Companies that fit out and maintain warehouses need a picking cart robot for small goods. It drives itself to the right shelf among walking people. There it shows the picker what to take, reads the item's barcode and carries six orders at once, kept apart. Pickers stand at one end, often wear gloves, and lift the full containers off by hand at the packing table.

The robot works indoors on concrete and stops for anyone in its way. A stop control must be in reach from both sides. One person must be able to push a dead robot aside. Goods sometimes leak, and a spill on top must not reach the electrics. The fitter's own staff service the fleet on site, so the battery and electronics must come out without taking the frame apart.

| Target or limit | Value |
|---|---|
| Yearly volume | 1,000 |
| Payload | 50 kg |
| Item that must pass into any compartment | 180 × 240 × 60 mm |
| Height of goods above the floor | lowest 400 mm, top edge at most 1,100 mm |
| Height of screen centre | 1,050 to 1,350 mm |
| Width, length, height | at most 550, 700, 1,550 mm |
| Empty mass | at most 60 kg |
| Speed, loaded, on the level | 1.5 m/s |
| Stopping distance from that speed | at most 1.5 m |
| Running time | one shift, 8 h |
| Floor | ramps of 3°, sills of 5 mm |
| Shove at the edge of the screen housing, brakes on | 150 N without damage |
| Existing charging dock | three sprung pins, 30 mm apart, 98 mm above the floor, up to 10 mm off to either side; 29.4 V, 15 A |

---

**What the cart must survive**

The empty mass budget is 45 kg. A sum over the pieces comes nearer 52 kg, so I take 102 kg loaded, or 1,000 N, for the load cases. They are a start, a stop, a 3° ramp, a 5 mm sill and a 150 N shove at the head's top edge, 1,360 mm up.

**Keeping two driven wheels on an uneven floor**

1. *Driven wheels in the middle, casters at both ends.* The cart turns about its own middle. With the driven wheels at one end of a 700 mm base, the other end would sweep a radius of about 600 mm instead of 350.

2. *The frame stands on four casters, and each driven wheel is sprung.* With all wheels fixed to the frame, the casters bridge the foot of a 3° ramp and lift the driven wheels by 176 × 200 / 376 × 0.052 = 4.9 mm. Sprung casters would let the body sink and lean with the load. Here each wheel can drop 8 mm and rise 7 mm. Its spring gives 3.7 N/mm × 16 mm = 59 N at 150 mm from the pivot, or 89 N at the tyre. With the motor's and carrier's weight that makes about 135 N a wheel, whatever the payload.

3. *The pivot lies 100 mm behind the axle and 48 mm above the floor.* Braking then presses the tyres down by 0.48 of the braking force. A loaded stop at 1.2 m/s² takes 122 N and needs friction of 122 / (270 + 59) = 0.37. A pivot in front would need 0.58. The price is paid when starting.

4. *Hub motors, no reducer.* Two in-line gearmotors about 180 mm long would leave under 100 mm between them, even at 550 mm width. An 8 inch hub motor fits inside its tyre.

| Per wheel | Needed | Available |
|---|---|---|
| Speed at 1.5 m/s | 143 rpm | 200 rpm |
| Climbing 3°: (52 + 20 N) / 2 × 0.1 m | 3.6 N m | 7 N m rated |
| Starting at 1 m/s²: (102 + 20 N) / 2 × 0.1 m | 6.1 N m | 7 N m rated, 21 peak |

   The motor's two 6904 bearings carry the wheel's 135 N. The carrier turns on two PTFE-lined bushes, 16 × 12 mm and 29 mm apart. The tyre stands 52 mm outside the carrier's middle and rocks it, so in a stop one bush sees about 300 N, or 300 / (16 × 12) = 1.6 MPa. One steel axle through both carriers keeps the wheels parallel. A 12 mm steel cap clamps the motor's flattened axle.

**Goods between knee and chest**

5. *Three stacked bins, each halved by a divider.* They lift off singly, and one mould serves all. On the base's lid, 313 mm high, the lowest goods would lie too low. A pedestal leg and an arm from the mast therefore carry a tray at 440 mm. At 181 mm pitch the top rim comes to 440.5 + 2 × 181 + 188 = 990 mm. The front lip leaves about 70 mm under the next bin. A hook on the mast catches the top rim if the stack tips.

**A screen on a stalk that people lean on**

6. *An extruded aluminium mast, 150 × 56 mm.* A bent sheet mast would need separate cable ducts and grooves. The shove gives 150 N × 1.08 m = 162 N m at the foot. The two hollow rails, taken as 28 × 56 × 2.5 mm boxes, offer about 11,100 mm³, so 15 MPa. In a shove toward the tail, the two far foot screws, 41 mm from the edge, take about 2 kN each.

7. *A 4 mm steel neck bracket holds the head on a 75 mm square.* The shove acts 157 mm off centre and twists the bracket: 3 × 23,600 / (111 × 4²) = 40 MPa. It also bends the fold, 250 mm lower: 6 × 150 × 250 / (111 × 4²) = 127 MPa. Together they come to 145 of S235's 235 MPa. The screen leans back 20° with its centre at 1,191 mm.

8. *A red bar across the neck presses a stock latching stop switch.* Either hand reaches it, and a ball guide keeps it from jamming when hit at one end. Lifting it resets the switch.

**Seeing, stopping and lasting a shift**

9. *A laser scanner behind a slot 211 mm up sets off the stop.* Depth cameras in the brow and mast look for what lies off its plane. Nothing looks out at the tail, so the cart leads with its nose and only creeps at 0.1 m/s when turning or backing. From 1.5 m/s it needs 1.5² / 2.4 = 0.94 m, plus 0.25 m for a reaction time of 0.17 s.

10. *Seven lithium-ion cells in series*, since the dock gives 29.4 V. The pack holds 25.9 V × 40 Ah = 1,036 Wh. Flat charging pads 24 mm wide take pins that land 10 mm off. An empty pack cannot lift the brakes, so their release has a small reserve battery of its own, on the pack's strap. It has seven cells too, so the pack fills it through a diode and a resistor. Its 0.9 × 25.9 V × 0.8 Ah = 19 Wh feed the release, which takes 24 V × 1.3 A / 0.85 = 37 W, for half an hour.

**A frame that stays shut in service**

11. *Two 5 mm S355 plates on eight 16 mm posts.* A welded frame needs a fixture, and its holes must be corrected for distortion. Flat plates come off the laser with nearly every hole in place. The battery slides out behind the tail skirt, and the reserve battery then pulls off its tape by hand. The electronics tray lifts out through a 250 × 218 mm hatch in the deck, once pedestal and top cover are off.

12. *Leads stay inside.* Motor leads leave through the hollow axles and loop with slack for the suspension. Head leads rise behind the mast's white strip. There are no hoses.

**Making 1,000 a year**

- Plates, brackets and trays: laser-cut and bent, with inside radii of one thickness.
- Cover bracket, twelve a cart: stamped.
- Covers, bins and lenses: injection moulded with draft; covers and bins have walls of 2.5 to 3 mm. Thermoformed covers could not carry the screw bosses.
- Mast: extruded, sawn and tapped. Leg: sawn from square tube.
- Wheel carriers: milled. Posts, pivot axle and leg spacers: turned.
- Foam pads: die-cut.
- Bought: hub motors, casters, batteries, servo driver, safety relay, speed monitor, computer, sensors, tablet, reader, switches, ball guide and fan.

**Assembly**

1. Casters, buffers and six posts onto the bottom plate.
2. Running gear built on the bench, screwed underneath; motors pushed to their shoulders and clamped.
3. Power units, battery tray with the reserve battery on its strap, and scanner.
4. Deck with mast and the last two posts; then the electronics tray through the hatch.
5. Side trims, tail bezel, fascia and bumper.
6. Neck, stop switch, head, mast strip, hood and stop bar.
7. Top cover, pedestal, bin tray, battery, tail skirt, hook and bins.

**Check against the brief**

| Target | Verdict |
|---|---|
| 1,000 a year | met by the chosen processes |
| 50 kg, six orders | met for drive and compartments; bins to be load-tested |
| Item 180 × 240 × 60 mm | met: 201 mm wide, 271 mm deep, about 70 mm entry |
| Goods 400 to 1,100 mm | met: 443 to 990 mm |
| Screen centre | met: 1,191 mm |
| Size | met: 498 × 603 × 1,365 mm as drawn; missed in width and length with the feet against tipping and the sensitive edge round them, 786 mm plus its squashed thickness |
| Mass 60 kg | met on the estimates of 45 to 52 kg, before ballast; to be weighed |
| 1.5 m/s | met: 143 of 200 rpm |
| Stop in 1.5 m | 1.2 m calculated; to be tested, above all down a ramp, where it needs friction of 0.49, and about 0.57 at the foot, where the springs relax |
| 8 h | met when new: 0.9 × 1,036 / 105 W = 8.9 h |
| 3° ramp | met: 8 mm drop against 4.9 mm, 3.6 of 7 N m |
| 5 mm sill | missed at a creep; crossed only when rolling at 0.5 m/s; to be tested |
| 150 N shove | missed as a steady push, since the cart tips first; mast and neck stay below yield, and short shoves are to be tested |
| Dock | met as drawn in position, width and supply: 7 × 4.2 = 29.4 V, and 15 A on contacts for 20 A; missed with feet and edge, which would reach 346 + 47 - 286 = 107 mm ahead of the pads, while the dock's pins stand only 100 mm out from its wall, so the pads must move forward by 7 mm plus the edge's squashed thickness |
| Stop control | met: the bar lies 1.2 m up, 171 mm in from either side |
| Gloves | stop bar and 32 mm button holes suit them; the touchscreen isn't shown to, so a tablet made for gloves must be specified |
| Lifting full bins by hand | 50 / 3 = 17 kg each plus the bin; the grip on the rim is to be tested with gloves |
| Stopping for anyone in its way | ahead, the scanner's field reaches 1.5 m against the 1.2 m needed, but its safety rating isn't shown and must be confirmed before release; missed when it backs or turns, which needs the sensitive edge |
| Service access | met for both batteries and the electronics tray; fuses and small units beside the hatch lie under the deck, and reaching them is to be tested |
| Pushing a dead cart | met: about 20 N on the level, 72 N up a ramp, with the brake release held, which the reserve battery feeds for half an hour when the pack is empty; at rest against a sill a loaded cart needs about 290 N, so it must be pulled back for a run |
| Spill | dished top, raised collars and sealed screws; to be tested |

**Weak spots**

- A steady push of about 50 N at the head's top edge tips the empty cart when its wheels are blocked; loaded, it takes about 1,000 N × (156 - 24) / 1,360 mm = 97 N, since the body first leans 2.7° on its springs. The short caster base costs this. Fixed feet low over the floor must catch it at the corners, with ballast up to 60 kg, for which stops, starts and sills must be worked out again. Empty, 150 N needs them 150 × 1,360 / 589 = 346 mm from the middle, before any lean, and the sensitive edge round them must yield by 47 mm, so I must ask the buyer for over 2 × (346 + 47) = 786 mm of width and length.
- When it backs away, it cannot see a person behind it, nor one beside its nose when it turns, and relies on creeping. A pressure-sensitive edge round the tail and all four feet must stop it through the safety relay, and yield by more than it still moves: 17 + 4 = 21 mm when backing and, at corner feet 489 mm from the middle, 21 × 489 / 218 = 47 mm when turning.
- The loaded cart cannot creep over a sill. Its nose casters would need about 290 N, and at a friction of 0.6 the tyres pull with about 125 N, since driving unloads them. Stopped against one, the controller backs it off 320 mm at a creep and takes a run. With ballast, 1 m/s² would take 110 + 20 = 130 N and spin the tyres, so it starts at 0.5 m/s². Reaching 0.5 m/s then needs 0.5² / (2 × 0.5) = 0.25 m, which leaves 70 mm for the casters to swivel. Astride a sill, it has less than the 376 mm between its casters for this, which is to be tested. Creeping over stays open: either larger nose casters are worked out, or the buyer agrees to the run.
- At friction of 0.6 it can gain only 0.5 m/s² up a ramp.
- Once the pack has lost a tenth of its capacity, a full shift needs a top-up at the dock. Unless the buyer can spare the time for that, the pack must grow.

The model that follows has no feet, ballast or sensitive edge yet. I won't release it until all of these are in.

design.py (build123d, millimetres) builds the pieces and their assembly, and ends with product, the parts list, where each made piece names the folder of its shop programs. Its other words: bodies: what moves as one, the first standing still; joins: how the copies of a body hold; joints: a tree, each at 0 in the pose drawn; holds_by: the pair that keeps a setting, or hand, or load; stops: copies that meet at the end of a range; rolls: how it runs on the floor; springs: their two ends; cables: drawn only; order: each copy with the way it comes from, and how far; show: about six seconds of the product at work; along: threaded on before the wire is fixed; carries: the load of its use; yearly: how many are made in a year; spec: the ratings, loads, sizes and flows of such a product; drives: what moves each axis; tools: tool points with their payload. Part 1 of 4:

FILE: design.py
"""Warehouse picking robot: a base on four casters and two sprung drive wheels, a mast, three stacking bins and a tablet head.

x runs to the right, y toward the mast (the nose, which leads in travel), z up from the floor under the drive axle.
"""
import functools
import math

from build123d import *


# Holes and mouldings
CLEAR = {3: 3.4, 4: 4.5, 5: 5.5, 6: 6.6}
WALL, THIN_WALL, DRAFT = 3, 2.5, 1
BOSS_D, PILOT_D = 7, 2.8  # for 3.5 tapping screws
WELL_D = 10
CLINCH_HOLE = {3: 4.2, 4: 5.4, 5: 6.4}
COUNTERSINK_M5 = 11.2  # ISO 10642

# Base body: height, half width, length to the tail, length to the nose
BASE_ROWS = [(45, 230, 250, 272), (90, 238, 275, 281), (135, 244, 297, 287), (185, 247, 309, 290), (222, 246, 308, 288), (251, 243, 306, 285),
             (274, 237, 301, 280), (291, 226, 292, 270), (303, 210, 277, 255), (310, 193, 257, 236), (313, 174, 235, 215)]
TAIL_FULLNESS, NOSE_FULLNESS = 3, 2.3
BASE_TOP = BASE_ROWS[-1][0]
DISH_Z = 304
DISH_ROWS = [(DISH_Z, 166, 222, 184), (BASE_TOP + 2, 186, 242, 204)]
TRIM_INSET = WALL + 0.4  # the black pieces tuck under the white ones
BOND = 0.1
BAND_Z = (249, 295)
TOP_COVER_EDGE = [(-330, BAND_Z[1]), (-238, BAND_Z[1], 14), (-193, 221, 10), (-98, 207, 14), (-40, 244, 20), (70, 238, 60), (140, 223, 60), (185, 236, 40), (212, 268, 60), (224, 295, 30), (228, 335)]
SKIRT_END_Y, BEZEL_END_Y, FASCIA_END_Y, BUMPER_END_Y = -117, -226, 105, 118
SKIRT_EDGE = [(-243, 256), (-196, 181, 5), (-110, 165)]
SKIRT_HALF = [(146, 81, 8), (158, 61, 8), (265, 58), (265, BAND_Z[0])]
BEZEL_HALF = [(230, 240), (230, 301)]
TAIL_LENS_HALF = [(186, 254, 5), (172, 289, 8)]
TRIM_OUTLINE = [(BEZEL_END_Y + 1, 288), (BEZEL_END_Y + 1, 218), (-201, 172, 8), (-134, 140, 8), (-134, 63, 4), (-60, 63), (-60, 148), (FASCIA_END_Y, 148), (FASCIA_END_Y, 271, 4), (-200, 271, 10)]
ARCH_R, ARCH_Z = 111, 107
FASCIA_HALF = [(101, 66, 4), (101, 125, 6), (184, 122, 20), (204, 158, 10), (265, 158), (265, 335)]
FASCIA_EDGE = [(90, 238), (175, 246, 30), (203, 275, 40), (214, 300, 20), (215, 340)]
LIDAR_SLOT = (212, 34, 211)  # width, height, level
EYE_OUTLINE = [(116, 172, 14), (160, 172, 14), (168, 235, 50), (155, 272, 14), (116, 272, 10)]
EYE_AT, EYE_ANGLE = (140, 226, 222), 36
NOSE_LENS_OUTLINE = [(107, 178, 4), (196, 182, 10), (217, 163, 2), (224, 169, 2), (213, 198, 20), (220, 229, 2), (211, 233, 2), (196, 209, 10), (107, 207, 4)]
NOSE_LENS_PROUD = 2
BUMPER_HALF = [(50, 122, 16), (99, 63, 20), (183, 58, 30), (265, 76), (265, 171), (200, 169, 10), (180, 132, 24), (103, 135, 26), (62, 169, 26)]
BUMPER_RIDGE, RIDGE_H = [(176, 50), (181, 50), (199, 175), (194, 175)], 0.7  # the crease at each corner
# Brow: y, half width below and above, underside, top
BROW_ROWS = [(229, 80, 117, 238, 302), (274, 78, 113, 240, 300), (294, 71, 90, 243, 293)]
BROW_SLIT = (128, 15, 260)
BROW_BLEND = (284, 313)  # sweeps up from this y to the mast strip at this height
PANE_T = 2

# Frame
PLATE_T, PLATE_Z, DECK_Z = 5, 81, 272
PLATE_TOP, DECK_TOP = PLATE_Z + PLATE_T, DECK_Z + PLATE_T
POST_D, POST_L, POST_THREAD, POST_HOLE = 16, DECK_Z - PLATE_TOP, 15, 19
PLATE_HALF = [(66, -254, 4), (126, -238, 10), (150, -213, 4), (171, -213, 4), (186, -168, 20), (186, -36, 3), (133, -36, 4), (133, 36, 4), (186, 36, 3), (186, 166, 3),
              (166, 166, 3), (167, 209, 8), (116, 243, 30), (66, 252, 10)]
DECK_HALF = [(48, -185, 10), (48, -277, 4), (72, -277, 4), (72, -205, 20), (182, -175, 14), (182, -122, 4), (214, -122, 4), (214, -98, 4), (182, -98, 4), (182, 48, 4), (214, 48, 4),
             (214, 72, 4), (182, 72, 4), (182, 160, 10), (130, 205, 6), (108, 215, 6), (108, 238, 4), (76, 238, 2), (76, 268, 10), (40, 268, 4), (40, 282, 4)]
POSTS = [(side * x, y) for x, y in ((160, -160), (165, 115), (62, 190), (82, 221)) for side in (1, -1)]
HATCH = (250, 218)  # in the deck: the electronics tray lifts out through it

# Cover brackets and the bosses that they hold: x, y of the boss's face, distance to the wall
BRACKET_T, BRACKET_W, BRACKET_FOOT, LONG_FOOT, BRACKET_RISE, HANGER_RISE, BRACKET_END = 2.5, 16, 18, 38, 14, 48, 7
LOW_BOSS_Z = PLATE_Z - BRACKET_T + BRACKET_RISE
HIGH_BOSS_Z, HANGER_BOSS_Z = DECK_TOP + BRACKET_T - BRACKET_RISE, DECK_TOP + BRACKET_T - HANGER_RISE
SKIRT_BOSSES = [(55, -260, 12), (160, -219, 18)]
BUMPER_BOSSES = [(96, 254, 9), (176, 172, 21)]
HANGER_BOSS, FASCIA_BOSS = (60, -283, 12), (98, 244, 15)
PEG_GROMMET = (6.8, 10, 13)  # bore, groove, lips
GROMMET_LIP, SKIRT_PEG_L = 1.5, 6
TRIM_BOSS_X, TRIM_BOSS_Y = 220, (-110, 60)
# Two cored props saddle each side trim on the posts: one lies under the skirt, the other on a tongue under the fascia
PROP_D, PROP_BORE, PROP_GAP = 13, 10, 0.5
TRIM_PROPS = [(*POSTS[0], 165), (*POSTS[2], 192)]
TRIM_TONGUE, TONGUE_INSET = (FASCIA_END_Y - 1 - WALL, 125, 168, 230), TRIM_INSET + THIN_WALL + 0.4
BROW_BOSS = (88, 268, 284)
FASCIA_WELL = (32, 145)
COVER_WELLS = [(side * 42, y) for y in (-68, 170) for side in (1, -1)]
SEAL_WASHER = (9, 4.3, 0.8)  # keeps a spill out of the screw holes in the dish
COVER_FEET = [(side * 140, y) for y in (-20, 80) for side in (1, -1)]

# Wheels
WHEEL_R, TYRE_W, TRACK, RIM_R, HUB_CAP_R, HUB_CAP_Z = 100, 50, 436, 88, 78, 22
AXLE_D, AXLE_FLATS, AXLE_END, AXLE_SHOULDER, AXLE_BORE = 20, 17, -78, -32, 11
STATOR_R, STATOR_SLOTS, MAGNETS, STACK = 72, 27, 30, 24
HUB_BEARING = (20, 37, 9)  # 6904
CASTER_R, CASTER_W, CASTER_TRAIL, CASTER_PLATE, CASTER_PITCH = 30, 34, 22, 64, 52
CASTER_PLATE_Z, WASHER_M5 = PLATE_Z - 4, (10, 5.3, 1)
TAIL_CASTER, NOSE_CASTER = (100, -178), (123, 198)
NOSE_CASTER_TURN = 33  # its plate lies along the bumper, so that it stands far forward
CASTERS = [(side * x, y) for x, y in (TAIL_CASTER, NOSE_CASTER) for side in (1, -1)]

# Suspension: the frame stands on its four casters, and each drive wheel swings on a sprung carrier of its own, which presses it down with 130 N.
# The pivot lies behind the wheel, so braking presses the tyre down harder, by 0.48 of its braking force
PIVOT_Y, PIVOT_Z, PIVOT_BAR_D, PIVOT_D, JOURNAL_D, END_PLAY = -100, 48, 20, 16, 15.97, 0.5
BUSH_D, BUSH_BORE, BUSH_L, BUSH_FLANGE, PIVOT_WASHER = 18, 16.04, 12, (24, 1), (22, 6.6, 2)
CARRIER_W, CARRIER_Y, CARRIER_Z, CLAMP_L, CLAMP_TOP, HEEL_TOP, TOE_TOP = 40, (-116, 84), 34, 60, 108, 62, 53.5
CARRIER_X = TRACK / 2 + AXLE_SHOULDER - CARRIER_W / 2  # the axle's shoulder stops on its outer face, and sets the track
CARRIER_SIDE = [(CARRIER_Y[0], HEEL_TOP, 12), (CARRIER_Y[0], CARRIER_Z, 12), (CARRIER_Y[1], CARRIER_Z, 12), (CARRIER_Y[1], TOE_TOP, 1), (CLAMP_L / 2, TOE_TOP, 8.5), (CLAMP_L / 2, CLAMP_TOP, 2),
                (-CLAMP_L / 2, CLAMP_TOP, 2), (-CLAMP_L / 2, HEEL_TOP, 8.5)]
AXLE_CAP_T, AXLE_CAP_NOSE, CLAMP_PITCH = 12, 58, (18, 40)
BLOCK, BLOCK_PITCH, SHORT_THREAD, SHORT_HOLE = (20, 40, 45), 24, 13, 17
BLOCK_X = CARRIER_X - CARRIER_W / 2 - BUSH_FLANGE[1] - END_PLAY / 2 - BLOCK[0] / 2
JOURNAL_L = BLOCK[0] + CARRIER_W + 2 * BUSH_FLANGE[1] + END_PLAY
PIVOT_L = 2 * (BLOCK_X - BLOCK[0] / 2 + JOURNAL_L)
DROOP, BUMP = 4.6, 4  # degrees: the wheel drops 8 mm and rises 7, so a worn tyre keeps the floor at the foot of a 3 degree ramp; sills up to 5 mm are taken rolling, at 0.5 m/s
BUFFER_D, BUFFER_H, DROOP_BUFFER_H, BUFFER_STUD, BUFFER_X = 15, 15, 10, 5, -12
SPRING_D, SPRING_WIRE, SPRING_COILS, SPRING_FREE = 16, 1.8, 10, 53.5
SEAT_Y, SEAT_D, SPRING_Z = 50, 17, TOE_TOP - 10
SPRING_FITTED = PLATE_Z - SPRING_Z

# Electrics in the base
BATTERY, BATTERY_Y, BATTERY_SHEET, STRAP_W, PAD_T = (220, 150, 110), -145, 1.5, 50, 3
BATTERY_SOCKET, BATTERY_SOCKET_Y = (80, 16, 16), -185
THICK_PAD_T, THICK_PAD_FITTED, BATTERY_STOP_T, BATTERY_STOP_H, BATTERY_STOP_FOOT = 6, 4, 2, 26, 16
BATTERY_PAD, BATTERY_GAP = (30, 30), 5.5  # soft foam with a slick film on it, squeezed 0.5: the pack slides out by hand
BATTERY_LIFT = 12  # air passes under the tray
BATTERY_FLOOR = PLATE_TOP + BATTERY_LIFT
STRAP_X, STRAP_Y, EAR_X, EAR_Y = 140, -140, 118, -204
RESERVE, RESERVE_X = (46, 56, 46), -65  # stands on the strap, between the leads, and lifts the brakes when the pack is empty
STRAP_SCREWS = [(side * STRAP_X, STRAP_Y + end * 12) for side in (1, -1) for end in (1, -1)]
EAR_SCREWS = [(side * STRAP_X, EAR_Y) for side in (1, -1)]
STOP_SCREWS = [(side * 133, BATTERY_FLOOR + 17) for side in (1, -1)]  # x, z: driven level, from the tail
# Units on the bottom plate: place, case, screw holes from the middle
DRIVER = ((0, 85), (134, 97, 31), [(x, y) for x in (-72, 72) for y in (-30, 30)])
CONTACTOR = ((66, -32), (36, 34, 46), [(-25, 0), (25, 0)])
CONVERTER = ((-66, -24), (40, 56, 22), [(0, -34), (0, 34)])
PRECHARGE = ((62, 12), (28, 15, 15), [(-20, 0), (20, 0)])
BRAKE_RESISTOR = ((-135, 105), (16, 50, 16), [(0, -31), (0, 31)])
FUSE_HOLDER = ((168, -72), (18, 34, 24), [(0, -23), (0, 23)])
LOGIC_FUSE = ((-FUSE_HOLDER[0][0], FUSE_HOLDER[0][1]), *FUSE_HOLDER[1:])
CHARGE_GUARD = ((126, 114), (36, 30, 22), [(-24, 0), (24, 0)])
SPEAKER = ((0, 172), (44, 44, 20), [(-29, 0), (29, 0)])
FAN_AT, FAN_SIZE, FAN_H, FAN_PITCH = (0, -22), 60, 15, 50
MOTOR_LEAD_D, CLIP_T, CLIP_AT, CLIP_REACH = 7, 1.5, (104, 70), 11
FLANGE_T = 2
TRAY_Z, TRAY_T, TRAY_SIZE, TRAY_Y = PLATE_TOP + 70, 2, (240, 210), 50
TRAY_POSTS = [(side * x, y) for x, y in ((106, -46), (106, 146)) for side in (1, -1)]
COMPUTER = ((33, 98), (110, 90, 48), [(x, y) for x in (-62, 62) for y in (-28, 28)])
CONTROLLER_AT, CONTROLLER, SPEED_MONITOR, END_CLAMP = (-77, 83), (45, 100, 115), (22.5, 100, 115), (6, 46, 32)
DIN_RAIL, DIN_HOLES = (82, 35, 7.5), [(-25, 0), (25, 0)]  # top-hat rail to EN 60715
BOARD_T, BOARD_LIFT = 1.6, 8
POWER_BOARD = ((48, -8), (96, 72), (86, 62))  # place, size, hole pitch
MOTION_BOARD = ((-50, -8), (84, 72), (74, 62))
POWER_PLUGS = {"supply": (-27, -29), "computer": (-10, 29), "fan": (4, 29), "head": (18, 29), "relay": (30, -30), "buttons": (15, -30), "motion": (-41, 0), "reserve": (0, -29)}
MOTION_PLUGS = {"supply": (35, 0), "computer": (10, 29), "driver": (-35, 10), "relay": (-35, -10), "tail right": (0, -29), "tail left": (-20, -29),
                "nose right": (-10, 29), "nose left": (-22, 29), "beacon": (24, 29), "battery": (-35, 21), "dock": (-1, 29)}
LAMP_BOARD, LAMP_PITCH = (22, 52), 40
TAIL_LAMP, NOSE_LAMP = (130, -251, 267), (194, 162, 195)
RANGE_SENSOR_Y, RANGE_PITCH = 206, 64
LIDAR_AT, LIDAR_Z, LIDAR_PITCH = (0, 242), 162, (74, 20)
LIDAR_WALL_Y, LIDAR_BRACKET_W, HEAVY_SHEET = 262, 100, 4
BAFFLE_T, BAFFLE_Y, BAFFLE_W, BAFFLE_TOP, LIDAR_PLUG_Z = 1.5, 207, 220, 234, 179
LIDAR_SCREWS = [(side * LIDAR_PITCH[0] / 2, LIDAR_AT[1] - step * LIDAR_PITCH[1]) for side in (1, -1) for step in (0, 1)]
DOCK_SCREWS = [(36, 238), (-36, 238)]
DOCK_W, DOCK_Z, DOCK_T = 122, 31, 2
CONTACT_PITCH, CONTACT_Z, CHARGE_SCREW = 30, 98, (30, 112)
CONTACT_PAD, CONTACT_TIP, CONTACT_BLOCK = (24, 14, 5), 286, (88, 7)  # flat pads 6 proud of the fascia: the dock's sprung pins may land 10 to either side
CAMERA, CAMERA_PITCH, BROW_CAMERA_Y = (90, 25, 25), 45, 274
HARNESS_SLOT, HARNESS_Y, SADDLE_LEVELS = (70, 24), 234, (480, 680, 880)

# Mast
MAST_W, MAST_D, MAST_Y, MAST_TOP, RAIL_X, WEB_Y, WEB_T = 150, 56, 238, 1110, 47, -24, 3
MAST_PORTS = [(side * 53, y) for side in (1, -1) for y in (-22, 13)]
STRIP_W, STRIP_T, STRIP_Y, STRIP_TOP, STRIP_TONGUE = 104, 3, 24, 1131, 3.5
MAST_WINDOW = (53, 128, 1039)
WINDOW_FRAME = (12, 1.5)  # width, thickness
STRIP_PLAY = 0.4  # in its groove; a foam pad under its foot takes up its growth when warm
CAMERA_SPACER = 15

# Pedestal and bins
LEG_W, LEG_D, LEG_WALL, LEG_Y, LEG_Z, LEG_SCREW_X = 120, 48, 8, -100, 314, 26
ARM_W, ARM_T, ARM_Y, ARM_Z = LEG_W, 4, -131, 378  # its sides run on flush from the leg, and stop short of it
SPACER_D, PEG_D = 20, 7
ARM_TOP, BIN_TRAY_T, BIN_TRAY_W, BIN_TRAY_Y, BIN_TRAY_H = 438, 2.5, 420, (-135, 174), 20
BIN_Z = ARM_TOP + BIN_TRAY_T
BIN_PINS = [(side * 42, y) for y in (-90, 130) for side in (1, -1)]
ARM_SCREWS = [(side * 30, z) for side in (1, -1) for z in (350, 368)]
BIN_HALF_W, BIN_BACK, BIN_TOE, BIN_PITCH, BIN_H = 207, 168, -108, 181, 188
LIP_Y, LIP_Z, LIP_TOP, LIP_LEAN = -153, 73, 109, 20
RIM_W, RIM_H, RIM_FRONT = 18, 17, -112
FOOT_W, FOOT_Y = 16, (-94, 154)
BIN_GATE = (0, 25)
BIN_KNEE = -135
DIVIDER_T, DIVIDER_TAB, FOOT_TABS, HEAD_TABS = 6, 24, (-40, 90), (-80, 135)
LABEL_W, LABEL_H, CARD_W, CARD_H, CARD_T = 374, 35, 222, 27, 0.5
LABEL_BARB = 0.8
BIN_LIFT = 7.5  # frees a bin from the one below
HOOK_W, HOOK_T, HOOK_Y, HOOK_Z = 84, 2, BIN_BACK - 10, BIN_Z + 2 * BIN_PITCH + BIN_H + BIN_LIFT + 0.5  # catches the top bin's rim when the stack tips
HOOK_SCREWS = [(side * 30, HOOK_Z - 34) for side in (1, -1)]

# Neck and head. The head's own axes are u across, v up its face and w toward the worker
HEAD_AT, HEAD_TILT = (0, -4, 1191), 20
HEAD_FACE, HEAD_SEAM, HEAD_BACK, HEAD_TOP = 4, -12, -32, 181
NOTCH_V = -100
HEAD_OUTLINE = [(-172, -157, 42), (-20, -162, 1500), (106, -160, 36), (106, NOTCH_V, 4), (174, NOTCH_V, 20), (175, 20, 1500), (171, 175, 42), (0, HEAD_TOP + 1, 1500), (-171, 175, 42), (-176, 10, 1500)]
HANDLE_U, HANDLE_W, HANDLE_V = 131, 26, (-92, 110)
BROW_RECESS = [(-72, 131, 2), (72, 131, 2), (58, 146, 5), (-58, 146, 5)]
BEZEL_SEAM, SEAM_W, SEAM_DEPTH = (-92, 92, -121, 131), 1.2, 0.5  # the fine line round the screen
GRILLE_D, GRILLE_PITCH, GRILLE_V, MICROPHONE = 2, 6, (-6, 102), (HANDLE_U, 121)  # sound holes in the right recess, and one above it
SCREEN, TABLET, TABLET_V, TABLET_LAP = (139, 218), (158, 244, 8), 6, 4
HEAD_SCREWS = [(100, 148), (-100, 148), (102, 40), (-102, 40), (72, -135), (-100, -135)]
PLATE_SCREWS = [(side * 87, TABLET_V + end * 85) for side in (1, -1) for end in (1, -1)]
SCREEN_PLATE_W = HEAD_FACE - THIN_WALL - TABLET[2] - 2
READER_U, READER_W, READER_V, READER_H = 138, 60, (-146, -116, -12), 22
READER_SCREWS, READER_LEAD, READER_LEAD_D = [(READER_U, -32), (READER_U, -80)], (READER_U, -55), 20  # a USB-A plug passes the hole
BEACON_W, BEACON_V, BEACON_BOARD_W, HEAD_LEAD_D = 62, 148, -20, 30
VESA, VESA_V = 75, -17  # VESA 75 with M4
HEAD_GAP, HEAD_SPACER, HEAD_SPACER_D, HEAD_PLATE_T = 0.5, 11.5, 7.2, 2.5
HEAD_PLATE_W = HEAD_BACK - HEAD_GAP + HEAD_SPACER
HEAD_PLATE_SCREWS = [(side * 80, v) for side in (1, -1) for v in (120, -112)]
BEACON_FRONT = 15
SOUND_HOLE_D, SOUND_HOLE_V = 5, 90
SOCKET_BAY, PLUG_W, PLUG_L = (-16, 18, 32, 52), -12, 30  # on the tablet's back: its plugs lie flat, clear of the head plate
SUPPLY_PLUG_U, DATA_PLUG_U, READER_PLUG_V = -2, 10, 42
PLUG_TRAVEL = 20  # free behind the reader's USB-A plug, which needs 12 to come out
VESA_HOLES = [(side * VESA / 2, VESA_V + end * VESA / 2) for side in (1, -1) for end in (1, -1)]
NECK_W, NECK_Y, NECK_FLANGE = 136, (42, 259), 28
# Controls sit in ears of the neck bracket, sunk 4 behind holes in the hood's sides that take a gloved thumb. Side, y and thread of each
BUTTON_THREAD, JACK_THREAD, PANEL_NUT_T = 19, 12, 3
START_BUTTON, RELEASE_BUTTON, MAIN_SWITCH, CHARGE_SOCKET = CONTROLS = [(-1, 116, BUTTON_THREAD), (-1, 76, BUTTON_THREAD), (1, 116, BUTTON_THREAD), (1, 76, JACK_THREAD)]
CONTROL_Z, CONTROL_EAR, CONTROL_BEZEL, CONTROL_THREAD_L, CONTROL_L, FINGER_HOLE_D = 1150, (56, 136, 1168), 1.5, 12, 28, 32
HOOD_ROOF, HOOD_R = ((-10, 1221), (270, 1196)), 30
VISOR_Y, VISOR_Z, VISOR_LEAN = 265, 1148, 22
VISOR_HALF = [(61, 8, 2), (59, 44, 20)]
BUTTON_Y, BUTTON_TRAVEL, STOP_BAR_Z, STOP_BAR_Y = 188, 5, (1168, 1225), (150, 228)
BRIDGE_TOP, BRIDGE_T, BRIDGE_HALF, BRIDGE_Y = 1182, 3, 36, (156, 206)
BRIDGE_SCREWS = [(side * 49, y) for side in (1, -1) for y in (166, 196)]
HOOD_WELLS = [(27, 216), (-27, 216)]
HOOD_RIB_Y, HOOD_RIB_T, HOOD_RIB_X, HOOD_NOTCH, HOOD_PLAY = 66, 1, 59, 4, 0.3  # a notched rib on each ear of the neck bracket carries the hood's head end
TOP_CAMERA_Y, TOP_CAMERA_PITCH, LENS_HOLE_D, LENS_HOLE_V = 226, 28, 20, 25
# The stop bar rides on a ball guide, which takes a blow on its shoulder; the button's mushroom lies between bar and yoke
MUSHROOM_D, MUSHROOM_TOP = 30, 1214
YOKE_TOP, YOKE_W, YOKE_SLOT, BAR_LEG_X = 1197, 40, 17, 31
BAR_LEGS = [(side * BAR_LEG_X, BUTTON_Y) for side in (1, -1)]
GUIDE_Y, GUIDE_Z, GUIDE_H = 148, 1146, 13
GUIDE_RAIL, RAIL_PITCH, CARRIAGE, CARRIAGE_PITCH = (12, 8, 60), 50, (27, 10, 35), (20, 15)  # MGN12C
RAIL_FOOT, CARRIAGE_THREAD = 3.5, 4
CARRIAGE_Z = GUIDE_Z + BUTTON_TRAVEL / 2


# ---------------------------------------------------------------- Shapes that many pieces share

def tan(degrees):
    return math.tan(math.radians(degrees))


def both_sides(half):
    """A symmetric list of corners from its right half."""
    return [*half, *((-c[0], *c[1:]) for c in reversed(half))]


def oblong(x0, x1, y0, y1, radius=0):
    return [(x0, y0, radius), (x1, y0, radius), (x1, y1, radius), (x0, y1, radius)]


def centred(width, height, radius=0, at=(0, 0)):
    return oblong(at[0] - width / 2, at[0] + width / 2, at[1] - height / 2, at[1] + height / 2, radius)


def grid(pitch, at=(0, 0)):
    return [(at[0] + i * pitch[0] / 2, at[1] + j * pitch[1] / 2) for i in (1, -1) for j in (1, -1)]


def outline(corners, grow=0.0):
    """A face through corners (x, y, radius), offset outward by grow."""
    points = [Vector(c[0], c[1]) for c in corners]
    hand = math.copysign(1, sum(a.cross(b).Z for a, b in zip(points, points[1:] + points[:1])))
    bends = []
    for k, corner in enumerate(corners):
        come, go = (points[k] - points[k - 1]).normalized(), (points[(k + 1) % len(points)] - points[k]).normalized()
        turn = math.atan2(come.cross(go).Z, come.dot(go))
        tip = points[k] + Vector(come.Y + go.Y, -come.X - go.X) * (hand * grow / (1 + come.dot(go)))
        radius = max(corner[2] + grow * hand * math.copysign(1, turn), 0.3) if len(corner) > 2 and corner[2] else 0
        leg = radius * math.tan(abs(turn) / 2)
        bends.append((tip - come * leg, tip + (go - come).normalized() * (radius / math.cos(turn / 2) - radius), tip + go * leg) if radius else (tip,))
    edges = []
    for before, bend in zip(bends[-1:] + bends, bends):
        edges.append(Edge.make_line(before[-1], bend[0]))
        if len(bend) == 3:
            edges.append(Edge.make_three_point_arc(*bend))
    return Face(Wire(edges))


def station(axis, at):
    """The sketch plane across an axis: X shows (y, z), Y shows (x, z), Z shows (x, y)."""
    return {"X": Plane.YZ.offset(at), "Y": Plane.XZ.offset(-at), "Z": Plane.XY.offset(at)}[axis]


def prism(axis, corners, start, end, draft=0.0, grow=0.0):
    """An outline drawn at start and extruded to end; it narrows by the draft on its way."""
    first = station(axis, start) * outline(corners, grow)
    if not draft:
        return Solid.extrude(first, station(axis, end).origin - station(axis, start).origin)
    last = station(axis, end) * outline(corners, grow - abs(end - start) * tan(draft))
    return Solid.make_loft([first.outer_wire(), last.outer_wire()], ruled=True)


def peg(at, way, diameter, length, draft=0.0):
    """A round from a point along a direction; it widens by the draft on its way."""
    plane = Plane(origin=Vector(at), z_dir=way)
    if not draft:
        return Solid.make_cylinder(diameter / 2, length, plane)
    return Solid.make_cone(diameter / 2, diameter / 2 + length * tan(draft), length, plane)


def screw_bosses(way, bosses):
    """Adds cored bosses (x, y, z, distance to the wall) that run from their faces into the wall."""
    add([peg(at, way, BOSS_D, reach + 14, 0.6).cut(peg(at, way, PILOT_D, reach + 14, -0.52)) for *at, reach in bosses])


def drill(axis, places, diameter, start, end):
    """Cuts holes along an axis."""
    plane, way = station(axis, start), station(axis, end).origin - station(axis, start).origin
    add([peg(plane.from_local_coords(tuple(p)), way, diameter, abs(end - start)) for p in places], mode=Mode.SUBTRACT)


def folded(axis, path, thickness, start, end):
    """Sheet bent along a path, with the metal on its left and an inside radius of one thickness."""
    points = [Vector(*p) for p in path]
    ways = [(b - a).normalized() for a, b in zip(points, points[1:])]
    near, far = [], []
    for point, come, go in zip(points, ways[:1] + ways, ways + ways[-1:]):
        turn = come.cross(go).Z
        other = point + Vector(-come.Y - go.Y, come.X + go.X) * (thickness / (1 + come.dot(go)))
        radii = (0, 0) if abs(turn) < 1e-9 else (2 * thickness, thickness) if turn > 0 else (thickness, 2 * thickness)
        near.append((point.X, point.Y, radii[0]))
        far.append((other.X, other.Y, radii[1]))
    return prism(axis, near + far[::-1], start, end)


def plan(z, half_width, tail, nose):
    """The base's outline at one height: a superellipse, fuller at the tail than at the nose."""
    points = []
    for k in range(36):
        across, along = math.sin(k * math.pi / 18), math.cos(k * math.pi / 18)
        power, length = (NOSE_FULLNESS, nose) if along > 0 else (TAIL_FULLNESS, tail)
        reach = (abs(across) ** power + abs(along) ** power) ** (-1 / power)
        points.append(Vector(-half_width * across * reach, length * along * reach, z))
    return Wire([Edge.make_spline(points, periodic=True, parameters=list(range(37)))])


@functools.cache
def base_body(inset=0.0):
    """The solid that all base covers are cut from, or the same a wall further in."""
    sections = []
    for k, (z, *sizes) in enumerate(BASE_ROWS):
        below, above = BASE_ROWS[max(k - 1, 0)], BASE_ROWS[min(k + 1, len(BASE_ROWS) - 1)]
        lean = math.atan2(below[1] - above[1], above[0] - below[0])
        sections.append(plan(z - inset * math.sin(lean), *(size - inset * math.cos(lean) for size in sizes)))
    return Solid.make_loft(sections)


def dish(sunk=0.0):
    return Solid.make_loft([plan(z - sunk, *(size + sunk / 4 for size in sizes)) for z, *sizes in DISH_ROWS], ruled=True)


HEAD = Pos(HEAD_AT) * Rot(90 - HEAD_TILT, 0, 0)
EYE = Pos(EYE_AT) * Rot(0, 0, -EYE_ANGLE)
VISOR = Pos(0, VISOR_Y, VISOR_Z) * Rot(0, 0, 180) * Rot(90 - VISOR_LEAN, 0, 0)
LABEL = Pos(0, LIP_Y, LIP_Z) * Rot(-LIP_LEAN, 0, 0)
UP, DOWN, NOSE, TAIL, RIGHT, LEFT = (0, 0, 1), (0, 0, -1), (0, 1, 0), (0, -1, 0), (1, 0, 0), (-1, 0, 0)
SIDES = (1, -1)
ON_FLOOR = (Align.CENTER, Align.CENTER, Align.MIN)


# ---------------------------------------------------------------- Places

def facing(at, way):
    """The place whose z points along way; a screw's head lies on that side."""
    return Location(Plane(origin=at, z_dir=way))


def bracket_at(x, y, inward, on_deck):
    """A cover bracket with its upright against a boss and its foot on the deck or under the bottom plate."""
    up, z = (DOWN, DECK_TOP + BRACKET_T) if on_deck else (UP, PLATE_Z - BRACKET_T)
    return Location(Plane(origin=(x, y, z), x_dir=Vector(inward).cross(Vector(up)), z_dir=up))


def on_neck(control):
    side, y, _ = control
    return facing((side * NECK_W / 2, y, CONTROL_Z), (side, 0, 0))


def feet(brackets, foot=BRACKET_FOOT):
    return [tuple((place * Pos(0, foot)).position)[:2] for place in brackets]


def screws_of(unit):
    return [(unit[0][0] + x, unit[0][1] + y) for x, y in unit[2]]


def buffer_y(face, tip, degrees):
    """Where a buffer stands whose rim, at the height tip, meets a level face of the carrier when that has swung up so far."""
    turn = math.radians(degrees)
    return PIVOT_Y + round(((tip - PIVOT_Z) * math.cos(turn) - (face - PIVOT_Z)) / math.sin(turn) - BUFFER_D / 2, 1)


SKIRT_BRACKETS = [bracket_at(x, y, NOSE, False) for x, y, _ in both_sides(SKIRT_BOSSES)]
BUMPER_BRACKETS = [bracket_at(x, y, TAIL, False) for x, y, _ in both_sides(BUMPER_BOSSES)]
TRIM_BRACKETS = [bracket_at(side * TRIM_BOSS_X, y, (-side, 0, 0), True) for side in SIDES for y in TRIM_BOSS_Y]
FASCIA_BRACKETS = [bracket_at(x, y, TAIL, True) for x, y, _ in both_sides([FASCIA_BOSS])]
HANGERS = [bracket_at(x, y, NOSE, True) for x, y, _ in both_sides([HANGER_BOSS])]
PLATE_FEET = feet(SKIRT_BRACKETS + BUMPER_BRACKETS)
DECK_FEET = feet(TRIM_BRACKETS) + feet(FASCIA_BRACKETS + HANGERS, LONG_FOOT)
CASTER_PLATES = [Pos(at) * Rot(0, 0, turn) for at, turn in zip(CASTERS, (0, 0, -NOSE_CASTER_TURN, NOSE_CASTER_TURN))]
CASTER_SCREWS = [tuple((place * Pos(hole)).position)[:2] for place in CASTER_PLATES for hole in grid((CASTER_PITCH, CASTER_PITCH))]
BLOCK_HOLES = [(0, end * BLOCK_PITCH / 2) for end in SIDES]
BLOCK_SCREWS = [(side * BLOCK_X, PIVOT_Y + y) for side in SIDES for _, y in BLOCK_HOLES]
AXLE_TOP = WHEEL_R + AXLE_FLATS / 2
BUMP_BUFFERS = both_sides([(CARRIER_X, buffer_y(TOE_TOP, PLATE_Z - BUFFER_H, BUMP))])
DROOP_BUFFERS = both_sides([(CARRIER_X + BUFFER_X, buffer_y(AXLE_TOP, PLATE_TOP + DROOP_BUFFER_H, -DROOP))])
SPRINGS = both_sides([(CARRIER_X, SEAT_Y)])
DIN_SCREWS = [(CONTROLLER_AT[0] + x, CONTROLLER_AT[1] + y) for x, y in DIN_HOLES]
RAIL_SCREWS = [(0, GUIDE_Z + end * RAIL_PITCH / 2) for end in SIDES]
YOKE_SCREWS = grid(CARRIAGE_PITCH, (0, CARRIAGE_Z))
UNIT_SCREWS = [hole for unit in (DRIVER, CONTACTOR, CONVERTER, PRECHARGE, BRAKE_RESISTOR, FUSE_HOLDER, LOGIC_FUSE, CHARGE_GUARD, SPEAKER) for hole in screws_of(unit)]
CLIP_SCREWS = both_sides([(CLIP_AT[0] - CLIP_REACH, CLIP_AT[1])])
FAN_SCREWS = grid((FAN_PITCH, FAN_PITCH), FAN_AT)
BOARD_SCREWS = [hole for at, _, pitch in (POWER_BOARD, MOTION_BOARD) for hole in grid(pitch, at)]
MAST_SCREWS = [(x, MAST_Y + y) for x, y in MAST_PORTS]
LEG_SCREWS = both_sides([(LEG_SCREW_X, LEG_Y)])
BROW_CAMERA_SCREWS = both_sides([(CAMERA_PITCH / 2, BROW_CAMERA_Y)])
LAMP_HOLES = [(0, end * LAMP_PITCH / 2) for end in SIDES]


# ---------------------------------------------------------------- Mouldings
# Each is drawn as its show side and its hidden side; the piece is what both leave.

def moulding(show, hidden):
    """Adds the moulding between its two sides to the open part."""
    add(show)
    add(hidden, mode=Mode.INTERSECT)


@functools.cache
def top_cover_sides():
    with BuildPart() as show:
        add(base_body())
        add(dish(), mode=Mode.SUBTRACT)
        add([peg((x, y, DECK_TOP + WALL), UP, WELL_D, 40, DRAFT) for x, y in COVER_WELLS], mode=Mode.SUBTRACT)  # under the arm
        add(peg((0, LEG_Y, DISH_Z - 1), UP, PEG_D, BASE_TOP + 1.2 - DISH_Z, -2))  # stub of the sprue, under the pedestal leg
        add([peg((x, y, LEG_Z - 0.5), DOWN, SPACER_D + 6, LEG_Z - DISH_Z, 3) for x, y in LEG_SCREWS])  # collars stand higher than the dish's rim, against spills
    with BuildPart() as room:
        add(base_body(WALL))
        add(dish(WALL), mode=Mode.SUBTRACT)
        add([peg((x, y, DECK_TOP), UP, WELL_D + 2 * THIN_WALL, 40, DRAFT) for x, y in COVER_WELLS], mode=Mode.SUBTRACT)
        add([peg((*at, DECK_TOP + 0.5), UP, 13, 40, 0.6).cut(peg((*at, DECK_TOP + 0.5), UP, 10, 40, -0.6)) for at in COVER_FEET], mode=Mode.SUBTRACT)  # prop the dish
    with BuildPart() as hidden:
        add(prism("X", [*TOP_COVER_EDGE, (-330, 335)], -265, 265))
        add(room.part, mode=Mode.SUBTRACT)
        add(prism("Z", oblong(-MAST_W / 2, MAST_W / 2, MAST_Y - MAST_D / 2, 300, 6), 305, 340, 3, grow=1.8), mode=Mode.SUBTRACT)
        drill("Z", COVER_WELLS, CLEAR[5], DECK_TOP - 1, DECK_TOP + WALL + 1)
        add([peg((x, y, LEG_Z), DOWN, SPACER_D + 1.4, LEG_Z - DISH_Z + 5, 3) for x, y in LEG_SCREWS], mode=Mode.SUBTRACT)
    return show.part, hidden.part


def make_top_cover():
    with BuildPart() as cover:
        moulding(*top_cover_sides())
    return cover.part


@functools.cache
def tail_skirt_sides():
    with BuildPart() as hidden:
        add(prism("Y", both_sides(SKIRT_HALF), -320, SKIRT_END_Y, DRAFT))
        add(prism("X", [*SKIRT_EDGE, (-110, 256)], -270, 270), mode=Mode.SUBTRACT)
        add(base_body(WALL), mode=Mode.SUBTRACT)
        screw_bosses(TAIL, both_sides([*((x, y, LOW_BOSS_Z, depth) for x, y, depth in SKIRT_BOSSES), (HANGER_BOSS[0], HANGER_BOSS[1] + SKIRT_PEG_L, HANGER_BOSS_Z, 26)]))  # the upper two plug into grommets
    return base_body(), hidden.part


def make_tail_skirt():
    with BuildPart() as skirt:
        moulding(*tail_skirt_sides())
    return skirt.part


@functools.cache
def tail_bezel_sides():
    x, y, z = TAIL_LAMP
    with BuildPart() as hidden:
        add(prism("Y", both_sides(BEZEL_HALF), -320, BEZEL_END_Y, DRAFT))
        add(base_body(TRIM_INSET + THIN_WALL), mode=Mode.SUBTRACT)
        add([prism("Y", centred(54, 24, 8, (side * x, z + 1)), y + 5, -310, 3) for side in SIDES], mode=Mode.SUBTRACT)
        screw_bosses(TAIL, both_sides([(*HANGER_BOSS[:2], HIGH_BOSS_Z, HANGER_BOSS[2]), (x, y, z + LAMP_PITCH / 2, 16), (x, y, z - LAMP_PITCH / 2, 30)]))
    return base_body(TRIM_INSET), hidden.part


def make_tail_bezel():
    with BuildPart() as bezel:
        moulding(*tail_bezel_sides())
    return bezel.part


@functools.cache
def tail_lens_sides():
    with BuildPart() as hidden:
        add(prism("Y", both_sides(TAIL_LENS_HALF), -320, -220, DRAFT))
        add(base_body(TRIM_INSET - BOND), mode=Mode.SUBTRACT)
    return base_body(), hidden.part


def make_tail_lens():
    with BuildPart() as lens:
        moulding(*tail_lens_sides())
    return lens.part


@functools.cache
def side_trim_sides():
    with BuildPart() as rebate:
        add(prism("X", oblong(FASCIA_END_Y - 1, 140, 140, 280), 234, 165, 3))
        add(base_body(TONGUE_INSET), mode=Mode.SUBTRACT)
    with BuildPart() as show:
        add(base_body(TRIM_INSET))
        add(rebate.part, mode=Mode.SUBTRACT)
    with BuildPart() as tongue:
        add(prism("X", oblong(*TRIM_TONGUE, 2), 255, 165, DRAFT))
        add(base_body(TONGUE_INSET + THIN_WALL), mode=Mode.SUBTRACT)
    with BuildPart() as hidden:
        add(prism("X", TRIM_OUTLINE, 255, 165, DRAFT, grow=0.4))
        add(base_body(TRIM_INSET + THIN_WALL), mode=Mode.SUBTRACT)
        add(peg((260, 0, ARCH_Z), LEFT, 2 * ARCH_R, 100, DRAFT), mode=Mode.SUBTRACT)
        screw_bosses(RIGHT, [(TRIM_BOSS_X, y, HIGH_BOSS_Z, 10) for y in TRIM_BOSS_Y])
        add(tongue.part)
        add([peg(at, RIGHT, PROP_D, 80, 0.6).cut(peg(at, RIGHT, PROP_BORE, 80, -0.6)) for at in TRIM_PROPS])
        drill("Z", [at[:2] for at in TRIM_PROPS], POST_D + 2 * PROP_GAP, PLATE_TOP, DECK_Z)
    return show.part, hidden.part


def make_side_trim_right():
    with BuildPart() as trim:
        moulding(*side_trim_sides())
    return trim.part


def make_side_trim_left():
    with BuildPart() as trim:
        moulding(*side_trim_sides())
        mirror(about=Plane.YZ, mode=Mode.REPLACE)
    return trim.part


def eye_pocket(wall=0.0):
    """Both pockets for the red panes, or the same a wall larger."""
    with BuildPart() as pocket:
        add(prism("Y", EYE_OUTLINE, 290, 180, DRAFT, grow=wall + 1))
        split(bisect_by=Plane(EYE * Pos(0, -wall, 0) * Rot(-90, 0, 0)), keep=Keep.TOP)
        mirror(about=Plane.YZ)
    return pocket.part


def fascia_wells(wall=0.0):
    return [peg((x, LIDAR_WALL_Y + THIN_WALL - wall, z), NOSE, WELL_D + 2 * wall, 40, DRAFT) for x, z in both_sides([FASCIA_WELL])]


def brow_turrets(wall=0.0):
    return [peg((x, y - wall, z), TAIL, WELL_D + 3 - 2 * wall, 40, DRAFT) for x, y, z in both_sides([BROW_BOSS])]


@functools.cache
def fascia_sides():
    with BuildPart() as show:
        add([base_body(TRIM_INSET), *brow_turrets()])
        add([eye_pocket(), *fascia_wells()], mode=Mode.SUBTRACT)
    with BuildPart() as room:
        add([base_body(TRIM_INSET + THIN_WALL), *brow_turrets(THIN_WALL)])
        add([eye_pocket(THIN_WALL), *fascia_wells(THIN_WALL)], mode=Mode.SUBTRACT)
    with BuildPart() as hidden:
        add(prism("Y", both_sides(FASCIA_HALF), 300, FASCIA_END_Y, DRAFT))
        add(prism("X", [*FASCIA_EDGE, (90, 340)], -270, 270), mode=Mode.SUBTRACT)
        add(prism("Y", centred(*LIDAR_SLOT[:2], 8, (0, LIDAR_SLOT[2])), 305, 230, -DRAFT), mode=Mode.SUBTRACT)
        add(prism("Y", both_sides([(64, 245, 4), (77, 266, 4), (77, 345)]), 305, 190, -DRAFT), mode=Mode.SUBTRACT)  # for mast and camera
        add([prism("Y", centred(*CONTACT_PAD, (k * CONTACT_PITCH, CONTACT_Z)), 282, 268, -3, grow=0.6) for k in (-1, 0, 1)], mode=Mode.SUBTRACT)
        add([prism("Y", centred(BRACKET_W + 2, 23, 1, (x, LOW_BOSS_Z - 3.5)), 280, 240, -DRAFT) for x, *_ in both_sides(BUMPER_BOSSES[:1])], mode=Mode.SUBTRACT)  # the bumper's brackets pass
        add([prism("Y", centred(34, 14, 4, (side * (NOSE_LAMP[0] + 4), NOSE_LAMP[2])), 230, 130, -DRAFT) for side in SIDES], mode=Mode.SUBTRACT)
        add([prism("Y", centred(10, 44, 4, (side * EYE_AT[0], EYE_AT[2])), 240, 210, -3) for side in SIDES], mode=Mode.SUBTRACT)
        drill("Y", both_sides([FASCIA_WELL]), CLEAR[5], LIDAR_WALL_Y - 1, LIDAR_WALL_Y + 4)
        drill("Y", both_sides([BROW_BOSS[::2]]), CLEAR[4], BROW_BOSS[1] - 4, BROW_BOSS[1] + 1)
        add(room.part, mode=Mode.SUBTRACT)
        screw_bosses(NOSE, both_sides([(*FASCIA_BOSS[:2], HIGH_BOSS_Z, FASCIA_BOSS[2]),
                                       *((*NOSE_LAMP[:2], NOSE_LAMP[2] + end * LAMP_PITCH / 2, 23) for end in SIDES),
                                       *((EYE_AT[0], RANGE_SENSOR_Y, EYE_AT[2] + end * RANGE_PITCH / 2, 16) for end in SIDES)]))
    return show.part, hidden.part


def make_fascia():
    with BuildPart() as fascia:
        moulding(*fascia_sides())
    return fascia.part


@functools.cache
def nose_lens_sides():
    with BuildPart() as hidden:
        add(prism("X", NOSE_LENS_OUTLINE, 250, 150, DRAFT, grow=0.8))
        add(base_body(TRIM_INSET - BOND), mode=Mode.SUBTRACT)
    return base_body(-NOSE_LENS_PROUD), hidden.part


def make_nose_lens_right():
    with BuildPart() as lens:
        moulding(*nose_lens_sides())
    return lens.part


def make_nose_lens_left():
    with BuildPart() as lens:
        moulding(*nose_lens_sides())
        mirror(about=Plane.YZ, mode=Mode.REPLACE)
    return lens.part


@functools.cache
def bumper_sides():
    creases = [prism("Y", [(side * x, z) for x, z in BUMPER_RIDGE], 170, 220, DRAFT) for side in SIDES]
    with BuildPart() as show:
        add([base_body(), *(crease & base_body(-RIDGE_H) for crease in creases)])
    with BuildPart() as hidden:
        add(prism("Y", both_sides(BUMPER_HALF), 300, BUMPER_END_Y, DRAFT))
        add(base_body(WALL), mode=Mode.SUBTRACT)
        screw_bosses(NOSE, both_sides([(x, y, LOW_BOSS_Z, depth) for x, y, depth in BUMPER_BOSSES]))
    return show.part, hidden.part


def make_bumper():
    with BuildPart() as bumper:
        moulding(*bumper_sides())
    return bumper.part


def brow_body(inset=0.0):
    shifts, (foot, top), mast = (inset, inset / 2, inset), BROW_BLEND, MAST_Y + MAST_D / 2
    with BuildPart() as blend:
        add(prism("X", [(mast - 10, 285), (foot, 285), (foot, 295), (mast + 7, 303, 14), (mast + 3, top), (mast - 10, top + 0.5)], -60, 60, grow=-inset))
        add(prism("Y", oblong(-STRIP_W / 2, STRIP_W / 2, 280, 320), mast - 12, foot + 2, 3, grow=-inset), mode=Mode.INTERSECT)
    with BuildPart() as body:
        loft([station("Y", y - shift) * outline(both_sides([(low, z0, 14), (high, z1, 7)]), -inset) for (y, low, high, z0, z1), shift in zip(BROW_ROWS, shifts)], ruled=True)
        add(blend.part)
    return body.part


@functools.cache
def brow_sides():
    with BuildPart() as hidden:
        add(prism("Y", oblong(-130, 130, 225, 315), BROW_ROWS[0][0], 305))
        add(brow_body(THIN_WALL), mode=Mode.SUBTRACT)
        add(base_body(WALL), mode=Mode.SUBTRACT)
        add(prism("Y", oblong(-MAST_W / 2 - 1, MAST_W / 2 + 1, 280, 320), MAST_Y + MAST_D / 2 + 1, 220, -DRAFT), mode=Mode.SUBTRACT)
        add(prism("Y", centred(*BROW_SLIT[:2], 7, (0, BROW_SLIT[2])), 296, 288, -3), mode=Mode.SUBTRACT)
        screw_bosses(NOSE, both_sides([(*BROW_BOSS, 20)]))
    return brow_body(), hidden.part


def make_brow():
    with BuildPart() as brow:
        moulding(*brow_sides())
    return brow.part


def turned(corners):
    """Adds a section (radius, z) revolved about Z to the open part."""
    revolve(Plane.XZ * outline(corners), Axis.Z)


@functools.cache
def hub_cap_sides():
    with BuildPart() as show:
        turned([(0, 0), (HUB_CAP_R, 0), (HUB_CAP_R - 0.12, 6, 3), (8, 9, 1.5), (7, THIN_WALL, 0.5), (0, THIN_WALL)])
    with BuildPart() as hidden:
        turned([(CLEAR[5] / 2, 0), (9.2, 0), (10.2, 6.4, 0.5), (HUB_CAP_R - 2.7, 3.6, 0.8), (HUB_CAP_R - THIN_WALL, 0), (HUB_CAP_R + 5, 0), (HUB_CAP_R + 5, 15), (CLEAR[5] / 2, 15)])
    return show.part, hidden.part


def make_hub_cap():
    with BuildPart() as cap:
        moulding(*hub_cap_sides())
    return cap.part


def on_lip(inward, along):
    """(y, z) of a point measured from the lower edge of the bin's label face."""
    point = (LABEL * Pos(0, inward, along)).position
    return point.Y, point.Z


def bin_tub(profile, inset, draft=DRAFT):
    """A side profile between the bin's two drafted side walls."""
    with BuildPart() as tub:
        add(prism("X", profile, -250, 250))
        add(prism("Y", both_sides([(BIN_HALF_W - inset + z * tan(draft), z) for z in (-20, 220)]), -200, 200), mode=Mode.INTERSECT)
    return tub.part


BIN_FLARE = BIN_H * tan(DRAFT)
BIN_ROOM = [(BIN_TOE + 2.1, WALL, 3), (BIN_BACK - WALL, WALL, 2), (BIN_BACK - WALL + BIN_FLARE, BIN_H + WALL), (BIN_KNEE + 1, BIN_H + WALL), (BIN_KNEE + WALL, LIP_Z + 0.5, 5)]

@functools.cache
def bin_sides():
    side, back = BIN_HALF_W + BIN_FLARE, BIN_BACK + BIN_FLARE
    shell = [(BIN_TOE - 4, 0), (BIN_BACK, 0, 5), (back, BIN_H), (LIP_Y - 6, BIN_H), (LIP_Y, LIP_Z)]
    rim = oblong(-side - RIM_W, side + RIM_W, RIM_FRONT, back + RIM_W, 5)
    with BuildPart() as show:
        add(prism("Z", rim, BIN_H, BIN_H - RIM_H - 5, 2))
        add(prism("Y", both_sides([(side - 10, BIN_H - RIM_H), (side + 30, BIN_H - RIM_H + 0.8), (side + 30, 100)]), -200, 220), mode=Mode.SUBTRACT)
        add(bin_tub(shell, 0))
        add([prism("X", oblong(*FOOT_Y, 0, 4), s * (BIN_HALF_W - 2), s * (BIN_HALF_W + FOOT_W), DRAFT) for s in SIDES])
        add(prism("Z", oblong(-side - 2, side + 2, FOOT_Y[0] + 4, FOOT_Y[1] - 4), 0, 2))
        under_label = [(BIN_TOE + (BIN_TOE - BIN_KNEE) * 5 / LIP_Z, -5), (BIN_KNEE, LIP_Z, 8), (BIN_KNEE - 0.6, LIP_TOP - WALL), on_lip(WALL, 36), on_lip(WALL, 0), on_lip(-20, 0), (-180, -5)]
        add(bin_tub(under_label, WALL / 2, -0.6), mode=Mode.SUBTRACT)
    with BuildPart() as gutter:
        add(prism("Z", rim, BIN_H + 1, BIN_H - RIM_H + WALL, 2, grow=-WALL))
        add(prism("Z", oblong(-side, side, -200, back), BIN_PITCH, 100, -DRAFT), mode=Mode.SUBTRACT)
    with BuildPart() as room:
        add(bin_tub(BIN_ROOM, WALL))
        add([prism("Z", centred(1.2, 10, 0, (s * (DIVIDER_T / 2 + 2.5), back - 4)), BIN_PITCH, 0, -0.55) for s in SIDES], mode=Mode.SUBTRACT)
    with BuildPart() as hidden:
        add(prism("X", [(-200, -10), (220, -10), (220, BIN_H), (LIP_Y + (BIN_H - LIP_Z) * tan(LIP_LEAN), BIN_H), on_lip(0, -20)], -250, 250))
        add(prism("Z", oblong(-side - 3, side + 3, -200, back + 2), BIN_PITCH, BIN_H + 1, -3), mode=Mode.SUBTRACT)
        add([gutter.part, room.part], mode=Mode.SUBTRACT)
        add(bin_tub(oblong(-170, -100, LIP_TOP, BIN_H + WALL), WALL), mode=Mode.SUBTRACT)
        add([prism("Z", centred(DIVIDER_T + 0.6, DIVIDER_TAB + 1, 0, (0, y)), -1, WALL + 1, -3) for y in FOOT_TABS + HEAD_TABS], mode=Mode.SUBTRACT)
        add([peg((x, y, -1), UP, 9.5, WALL + 2, 3) for x, y in BIN_PINS], mode=Mode.SUBTRACT)
    return show.part, hidden.part


def make_bin():
    with BuildPart() as tote:
        moulding(*bin_sides())
    return tote.part


def behind_head(v, gap=0.0):
    """(y, z) of a point on the head's back."""
    point = (HEAD * Pos(0, v, HEAD_BACK - gap)).position
    return point.Y, point.Z


def hood_body(inset=0.0):
    """The neck's outer shape, run on into the head and the mast."""
    foot, front = MAST_TOP - 10 - inset, MAST_Y + MAST_D / 2
    with BuildPart() as body:
        arches = [both_sides([(MAST_W / 2 - inset + (MAST_TOP - foot) * tan(2), foot), (MAST_W / 2 - inset - (top - inset - MAST_TOP) * tan(2), top - inset, HOOD_R - inset)]) for _, top in HOOD_ROOF]
        loft([station("Y", y) * outline(arch) for (y, _), arch in zip(HOOD_ROOF, arches)], ruled=True)
        add(prism("X", [(-50, 1072), (2 * front - VISOR_Y, 1072), (VISOR_Y, VISOR_Z, 24), (VISOR_Y - 100 * tan(VISOR_LEAN), VISOR_Z + 100), (-50, VISOR_Z + 100)], -100, 100, grow=-inset), mode=Mode.INTERSECT)
        rim = [e for e in body.edges() if e.bounding_box().min.Y > 220 and e.center().Z > foot + 1 and (abs(e.center().X) > 1 or e.center().Z > 1185)]
        fillet(rim, 9 - inset)
    return body.part


def hood_ribs():
    seat = CONTROL_EAR[2] + HOOD_PLAY
    with BuildPart() as ribs:
        add(prism("Z", oblong(HOOD_RIB_X, MAST_W / 2, HOOD_RIB_Y, HOOD_RIB_Y + HOOD_RIB_T), seat - HOOD_NOTCH, 1230, -0.55))
        add(prism("Z", centred(HEAVY_SHEET, 10, 0, ((NECK_W - HEAVY_SHEET) / 2, HOOD_RIB_Y)), seat, seat - HOOD_NOTCH - 1, -10, grow=HOOD_PLAY), mode=Mode.SUBTRACT)
        mirror(about=Plane.YZ)
    return ribs.part


@functools.cache
def neck_hood_sides():
    with BuildPart() as show:
        add(hood_body())
        add(prism("X", [behind_head(-120, 0.6), behind_head(80, 0.6), (-60, 1260)], -100, 100), mode=Mode.SUBTRACT)
        add([peg((x, y, BRIDGE_TOP + THIN_WALL), UP, WELL_D, 40, DRAFT) for x, y in HOOD_WELLS], mode=Mode.SUBTRACT)
    with BuildPart() as room:
        add(hood_body(THIN_WALL))
        add([peg((x, y, BRIDGE_TOP), UP, WELL_D + 2 * THIN_WALL, 40, DRAFT) for x, y in HOOD_WELLS], mode=Mode.SUBTRACT)
        add(hood_ribs(), mode=Mode.SUBTRACT)
    with BuildPart() as hidden:
        add(prism("Z", oblong(-90, 90, -8, 280), MAST_TOP + 0.5, 1240))
        add(room.part, mode=Mode.SUBTRACT)
        add(prism("Y", both_sides([(STRIP_W / 2 + 1.9, MAST_TOP - 5), (STRIP_W / 2 + 0.2, STRIP_TOP + 0.1, 14)]), 255, 285), mode=Mode.SUBTRACT)
        add(prism("Z", oblong(-BAR_LEG_X - 9, BAR_LEG_X + 9, BUTTON_Y - 23, BUTTON_Y + 17, 8), 1210, 1195, -3), mode=Mode.SUBTRACT)  # under the stop bar
        drill("Z", HOOD_WELLS, CLEAR[5], BRIDGE_TOP - 1, BRIDGE_TOP + 4)
    return show.part, hidden.part


def make_neck_hood():
    with BuildPart() as hood:
        moulding(*neck_hood_sides())
        add(VISOR * peg((0, LENS_HOLE_V, 1), DOWN, LENS_HOLE_D, 6), mode=Mode.SUBTRACT)
        for side, y, _ in CONTROLS:
            drill("X", [(y, CONTROL_Z)], FINGER_HOLE_D, side * MAST_W / 2, side * NECK_W / 2)
    return hood.part


def stop_bar_body(inset=0.0):
    low, top = STOP_BAR_Z
    with BuildPart() as body:
        add(prism("Y", both_sides([(MAST_W / 2 + 4, low - 10), (MAST_W / 2 + 1.5, top, 36)]), 140, 240, grow=-inset))
        add(prism("X", [(STOP_BAR_Y[0] - 3, low - 20), (STOP_BAR_Y[1] + 9, low - 20), (STOP_BAR_Y[1] - 2, top + 10), (STOP_BAR_Y[0] + 2, top + 10)], -100, 100, grow=-inset), mode=Mode.INTERSECT)
        fillet([e for e in body.edges() if e.bounding_box().size.Y < 20 and e.center().Z > low], 5 - inset)
    return body.part


@functools.cache
def stop_bar_sides():
    with BuildPart() as show:
        add(stop_bar_body())
        add([peg((x, y, YOKE_TOP + THIN_WALL), UP, WELL_D - 1, 30, DRAFT) for x, y in BAR_LEGS], mode=Mode.SUBTRACT)
    with BuildPart() as hidden:
        add(prism("Z", oblong(-90, 90, 135, 245), STOP_BAR_Z[0], 1240))
        add(stop_bar_body(THIN_WALL), mode=Mode.SUBTRACT)
        arches = [(station("Y", y) * outline(both_sides([(MAST_W / 2, STOP_BAR_Z[0] - 5), (MAST_W / 2 - 2, top + BUTTON_TRAVEL + 1, HOOD_R)]))).outer_wire() for y, top in HOOD_ROOF]
        add(Solid.make_loft(arches, ruled=True), mode=Mode.SUBTRACT)
        ribs = [centred(170, 1.4, 0, (0, BUTTON_Y)), *(centred(1.4, 100, 0, (x, BUTTON_Y)) for x in (-BAR_LEG_X, 0, BAR_LEG_X))]
        add([prism("Z", rib, MUSHROOM_TOP, 1230, -0.6) for rib in ribs])
        add([peg((x, y, YOKE_TOP), UP, WELL_D + 3, 35, DRAFT) for x, y in BAR_LEGS])
        drill("Z", BAR_LEGS, CLEAR[4], YOKE_TOP - 1, YOKE_TOP + 4)
    return show.part, hidden.part


def make_stop_button_bar():
    with BuildPart() as bar:
        moulding(*stop_bar_sides())
    return bar.part


def head_pan(face, edge_radius, inset=0.0):
    """One half of the head from the seam to its face, or the room in it."""
    way = math.copysign(1, face - HEAD_SEAM)
    with BuildPart() as pan:
        add(prism("Z", HEAD_OUTLINE, HEAD_SEAM - way * inset, face - way * inset, 2, grow=-inset))
        fillet(pan.faces().sort_by(Axis.Z)[-1 if way > 0 else 0].edges(), edge_radius - inset)
        add(prism("Z", oblong(-HANDLE_U - HANDLE_W / 2, -HANDLE_U + HANDLE_W / 2, *HANDLE_V, 12), HEAD_SEAM - way * 4, face + way, -4, grow=inset - 1), mode=Mode.SUBTRACT)
    return pan.part


def head_recesses(wall=0.0):
    grip = oblong(HANDLE_U - HANDLE_W / 2, HANDLE_U + HANDLE_W / 2, READER_V[2] - 8, HANDLE_V[1], 12)
    return [prism("Z", corners, HEAD_FACE + 1, HEAD_FACE - depth - wall, 8, grow=wall) for corners, depth in ((grip, 10), (BROW_RECESS, 5))]
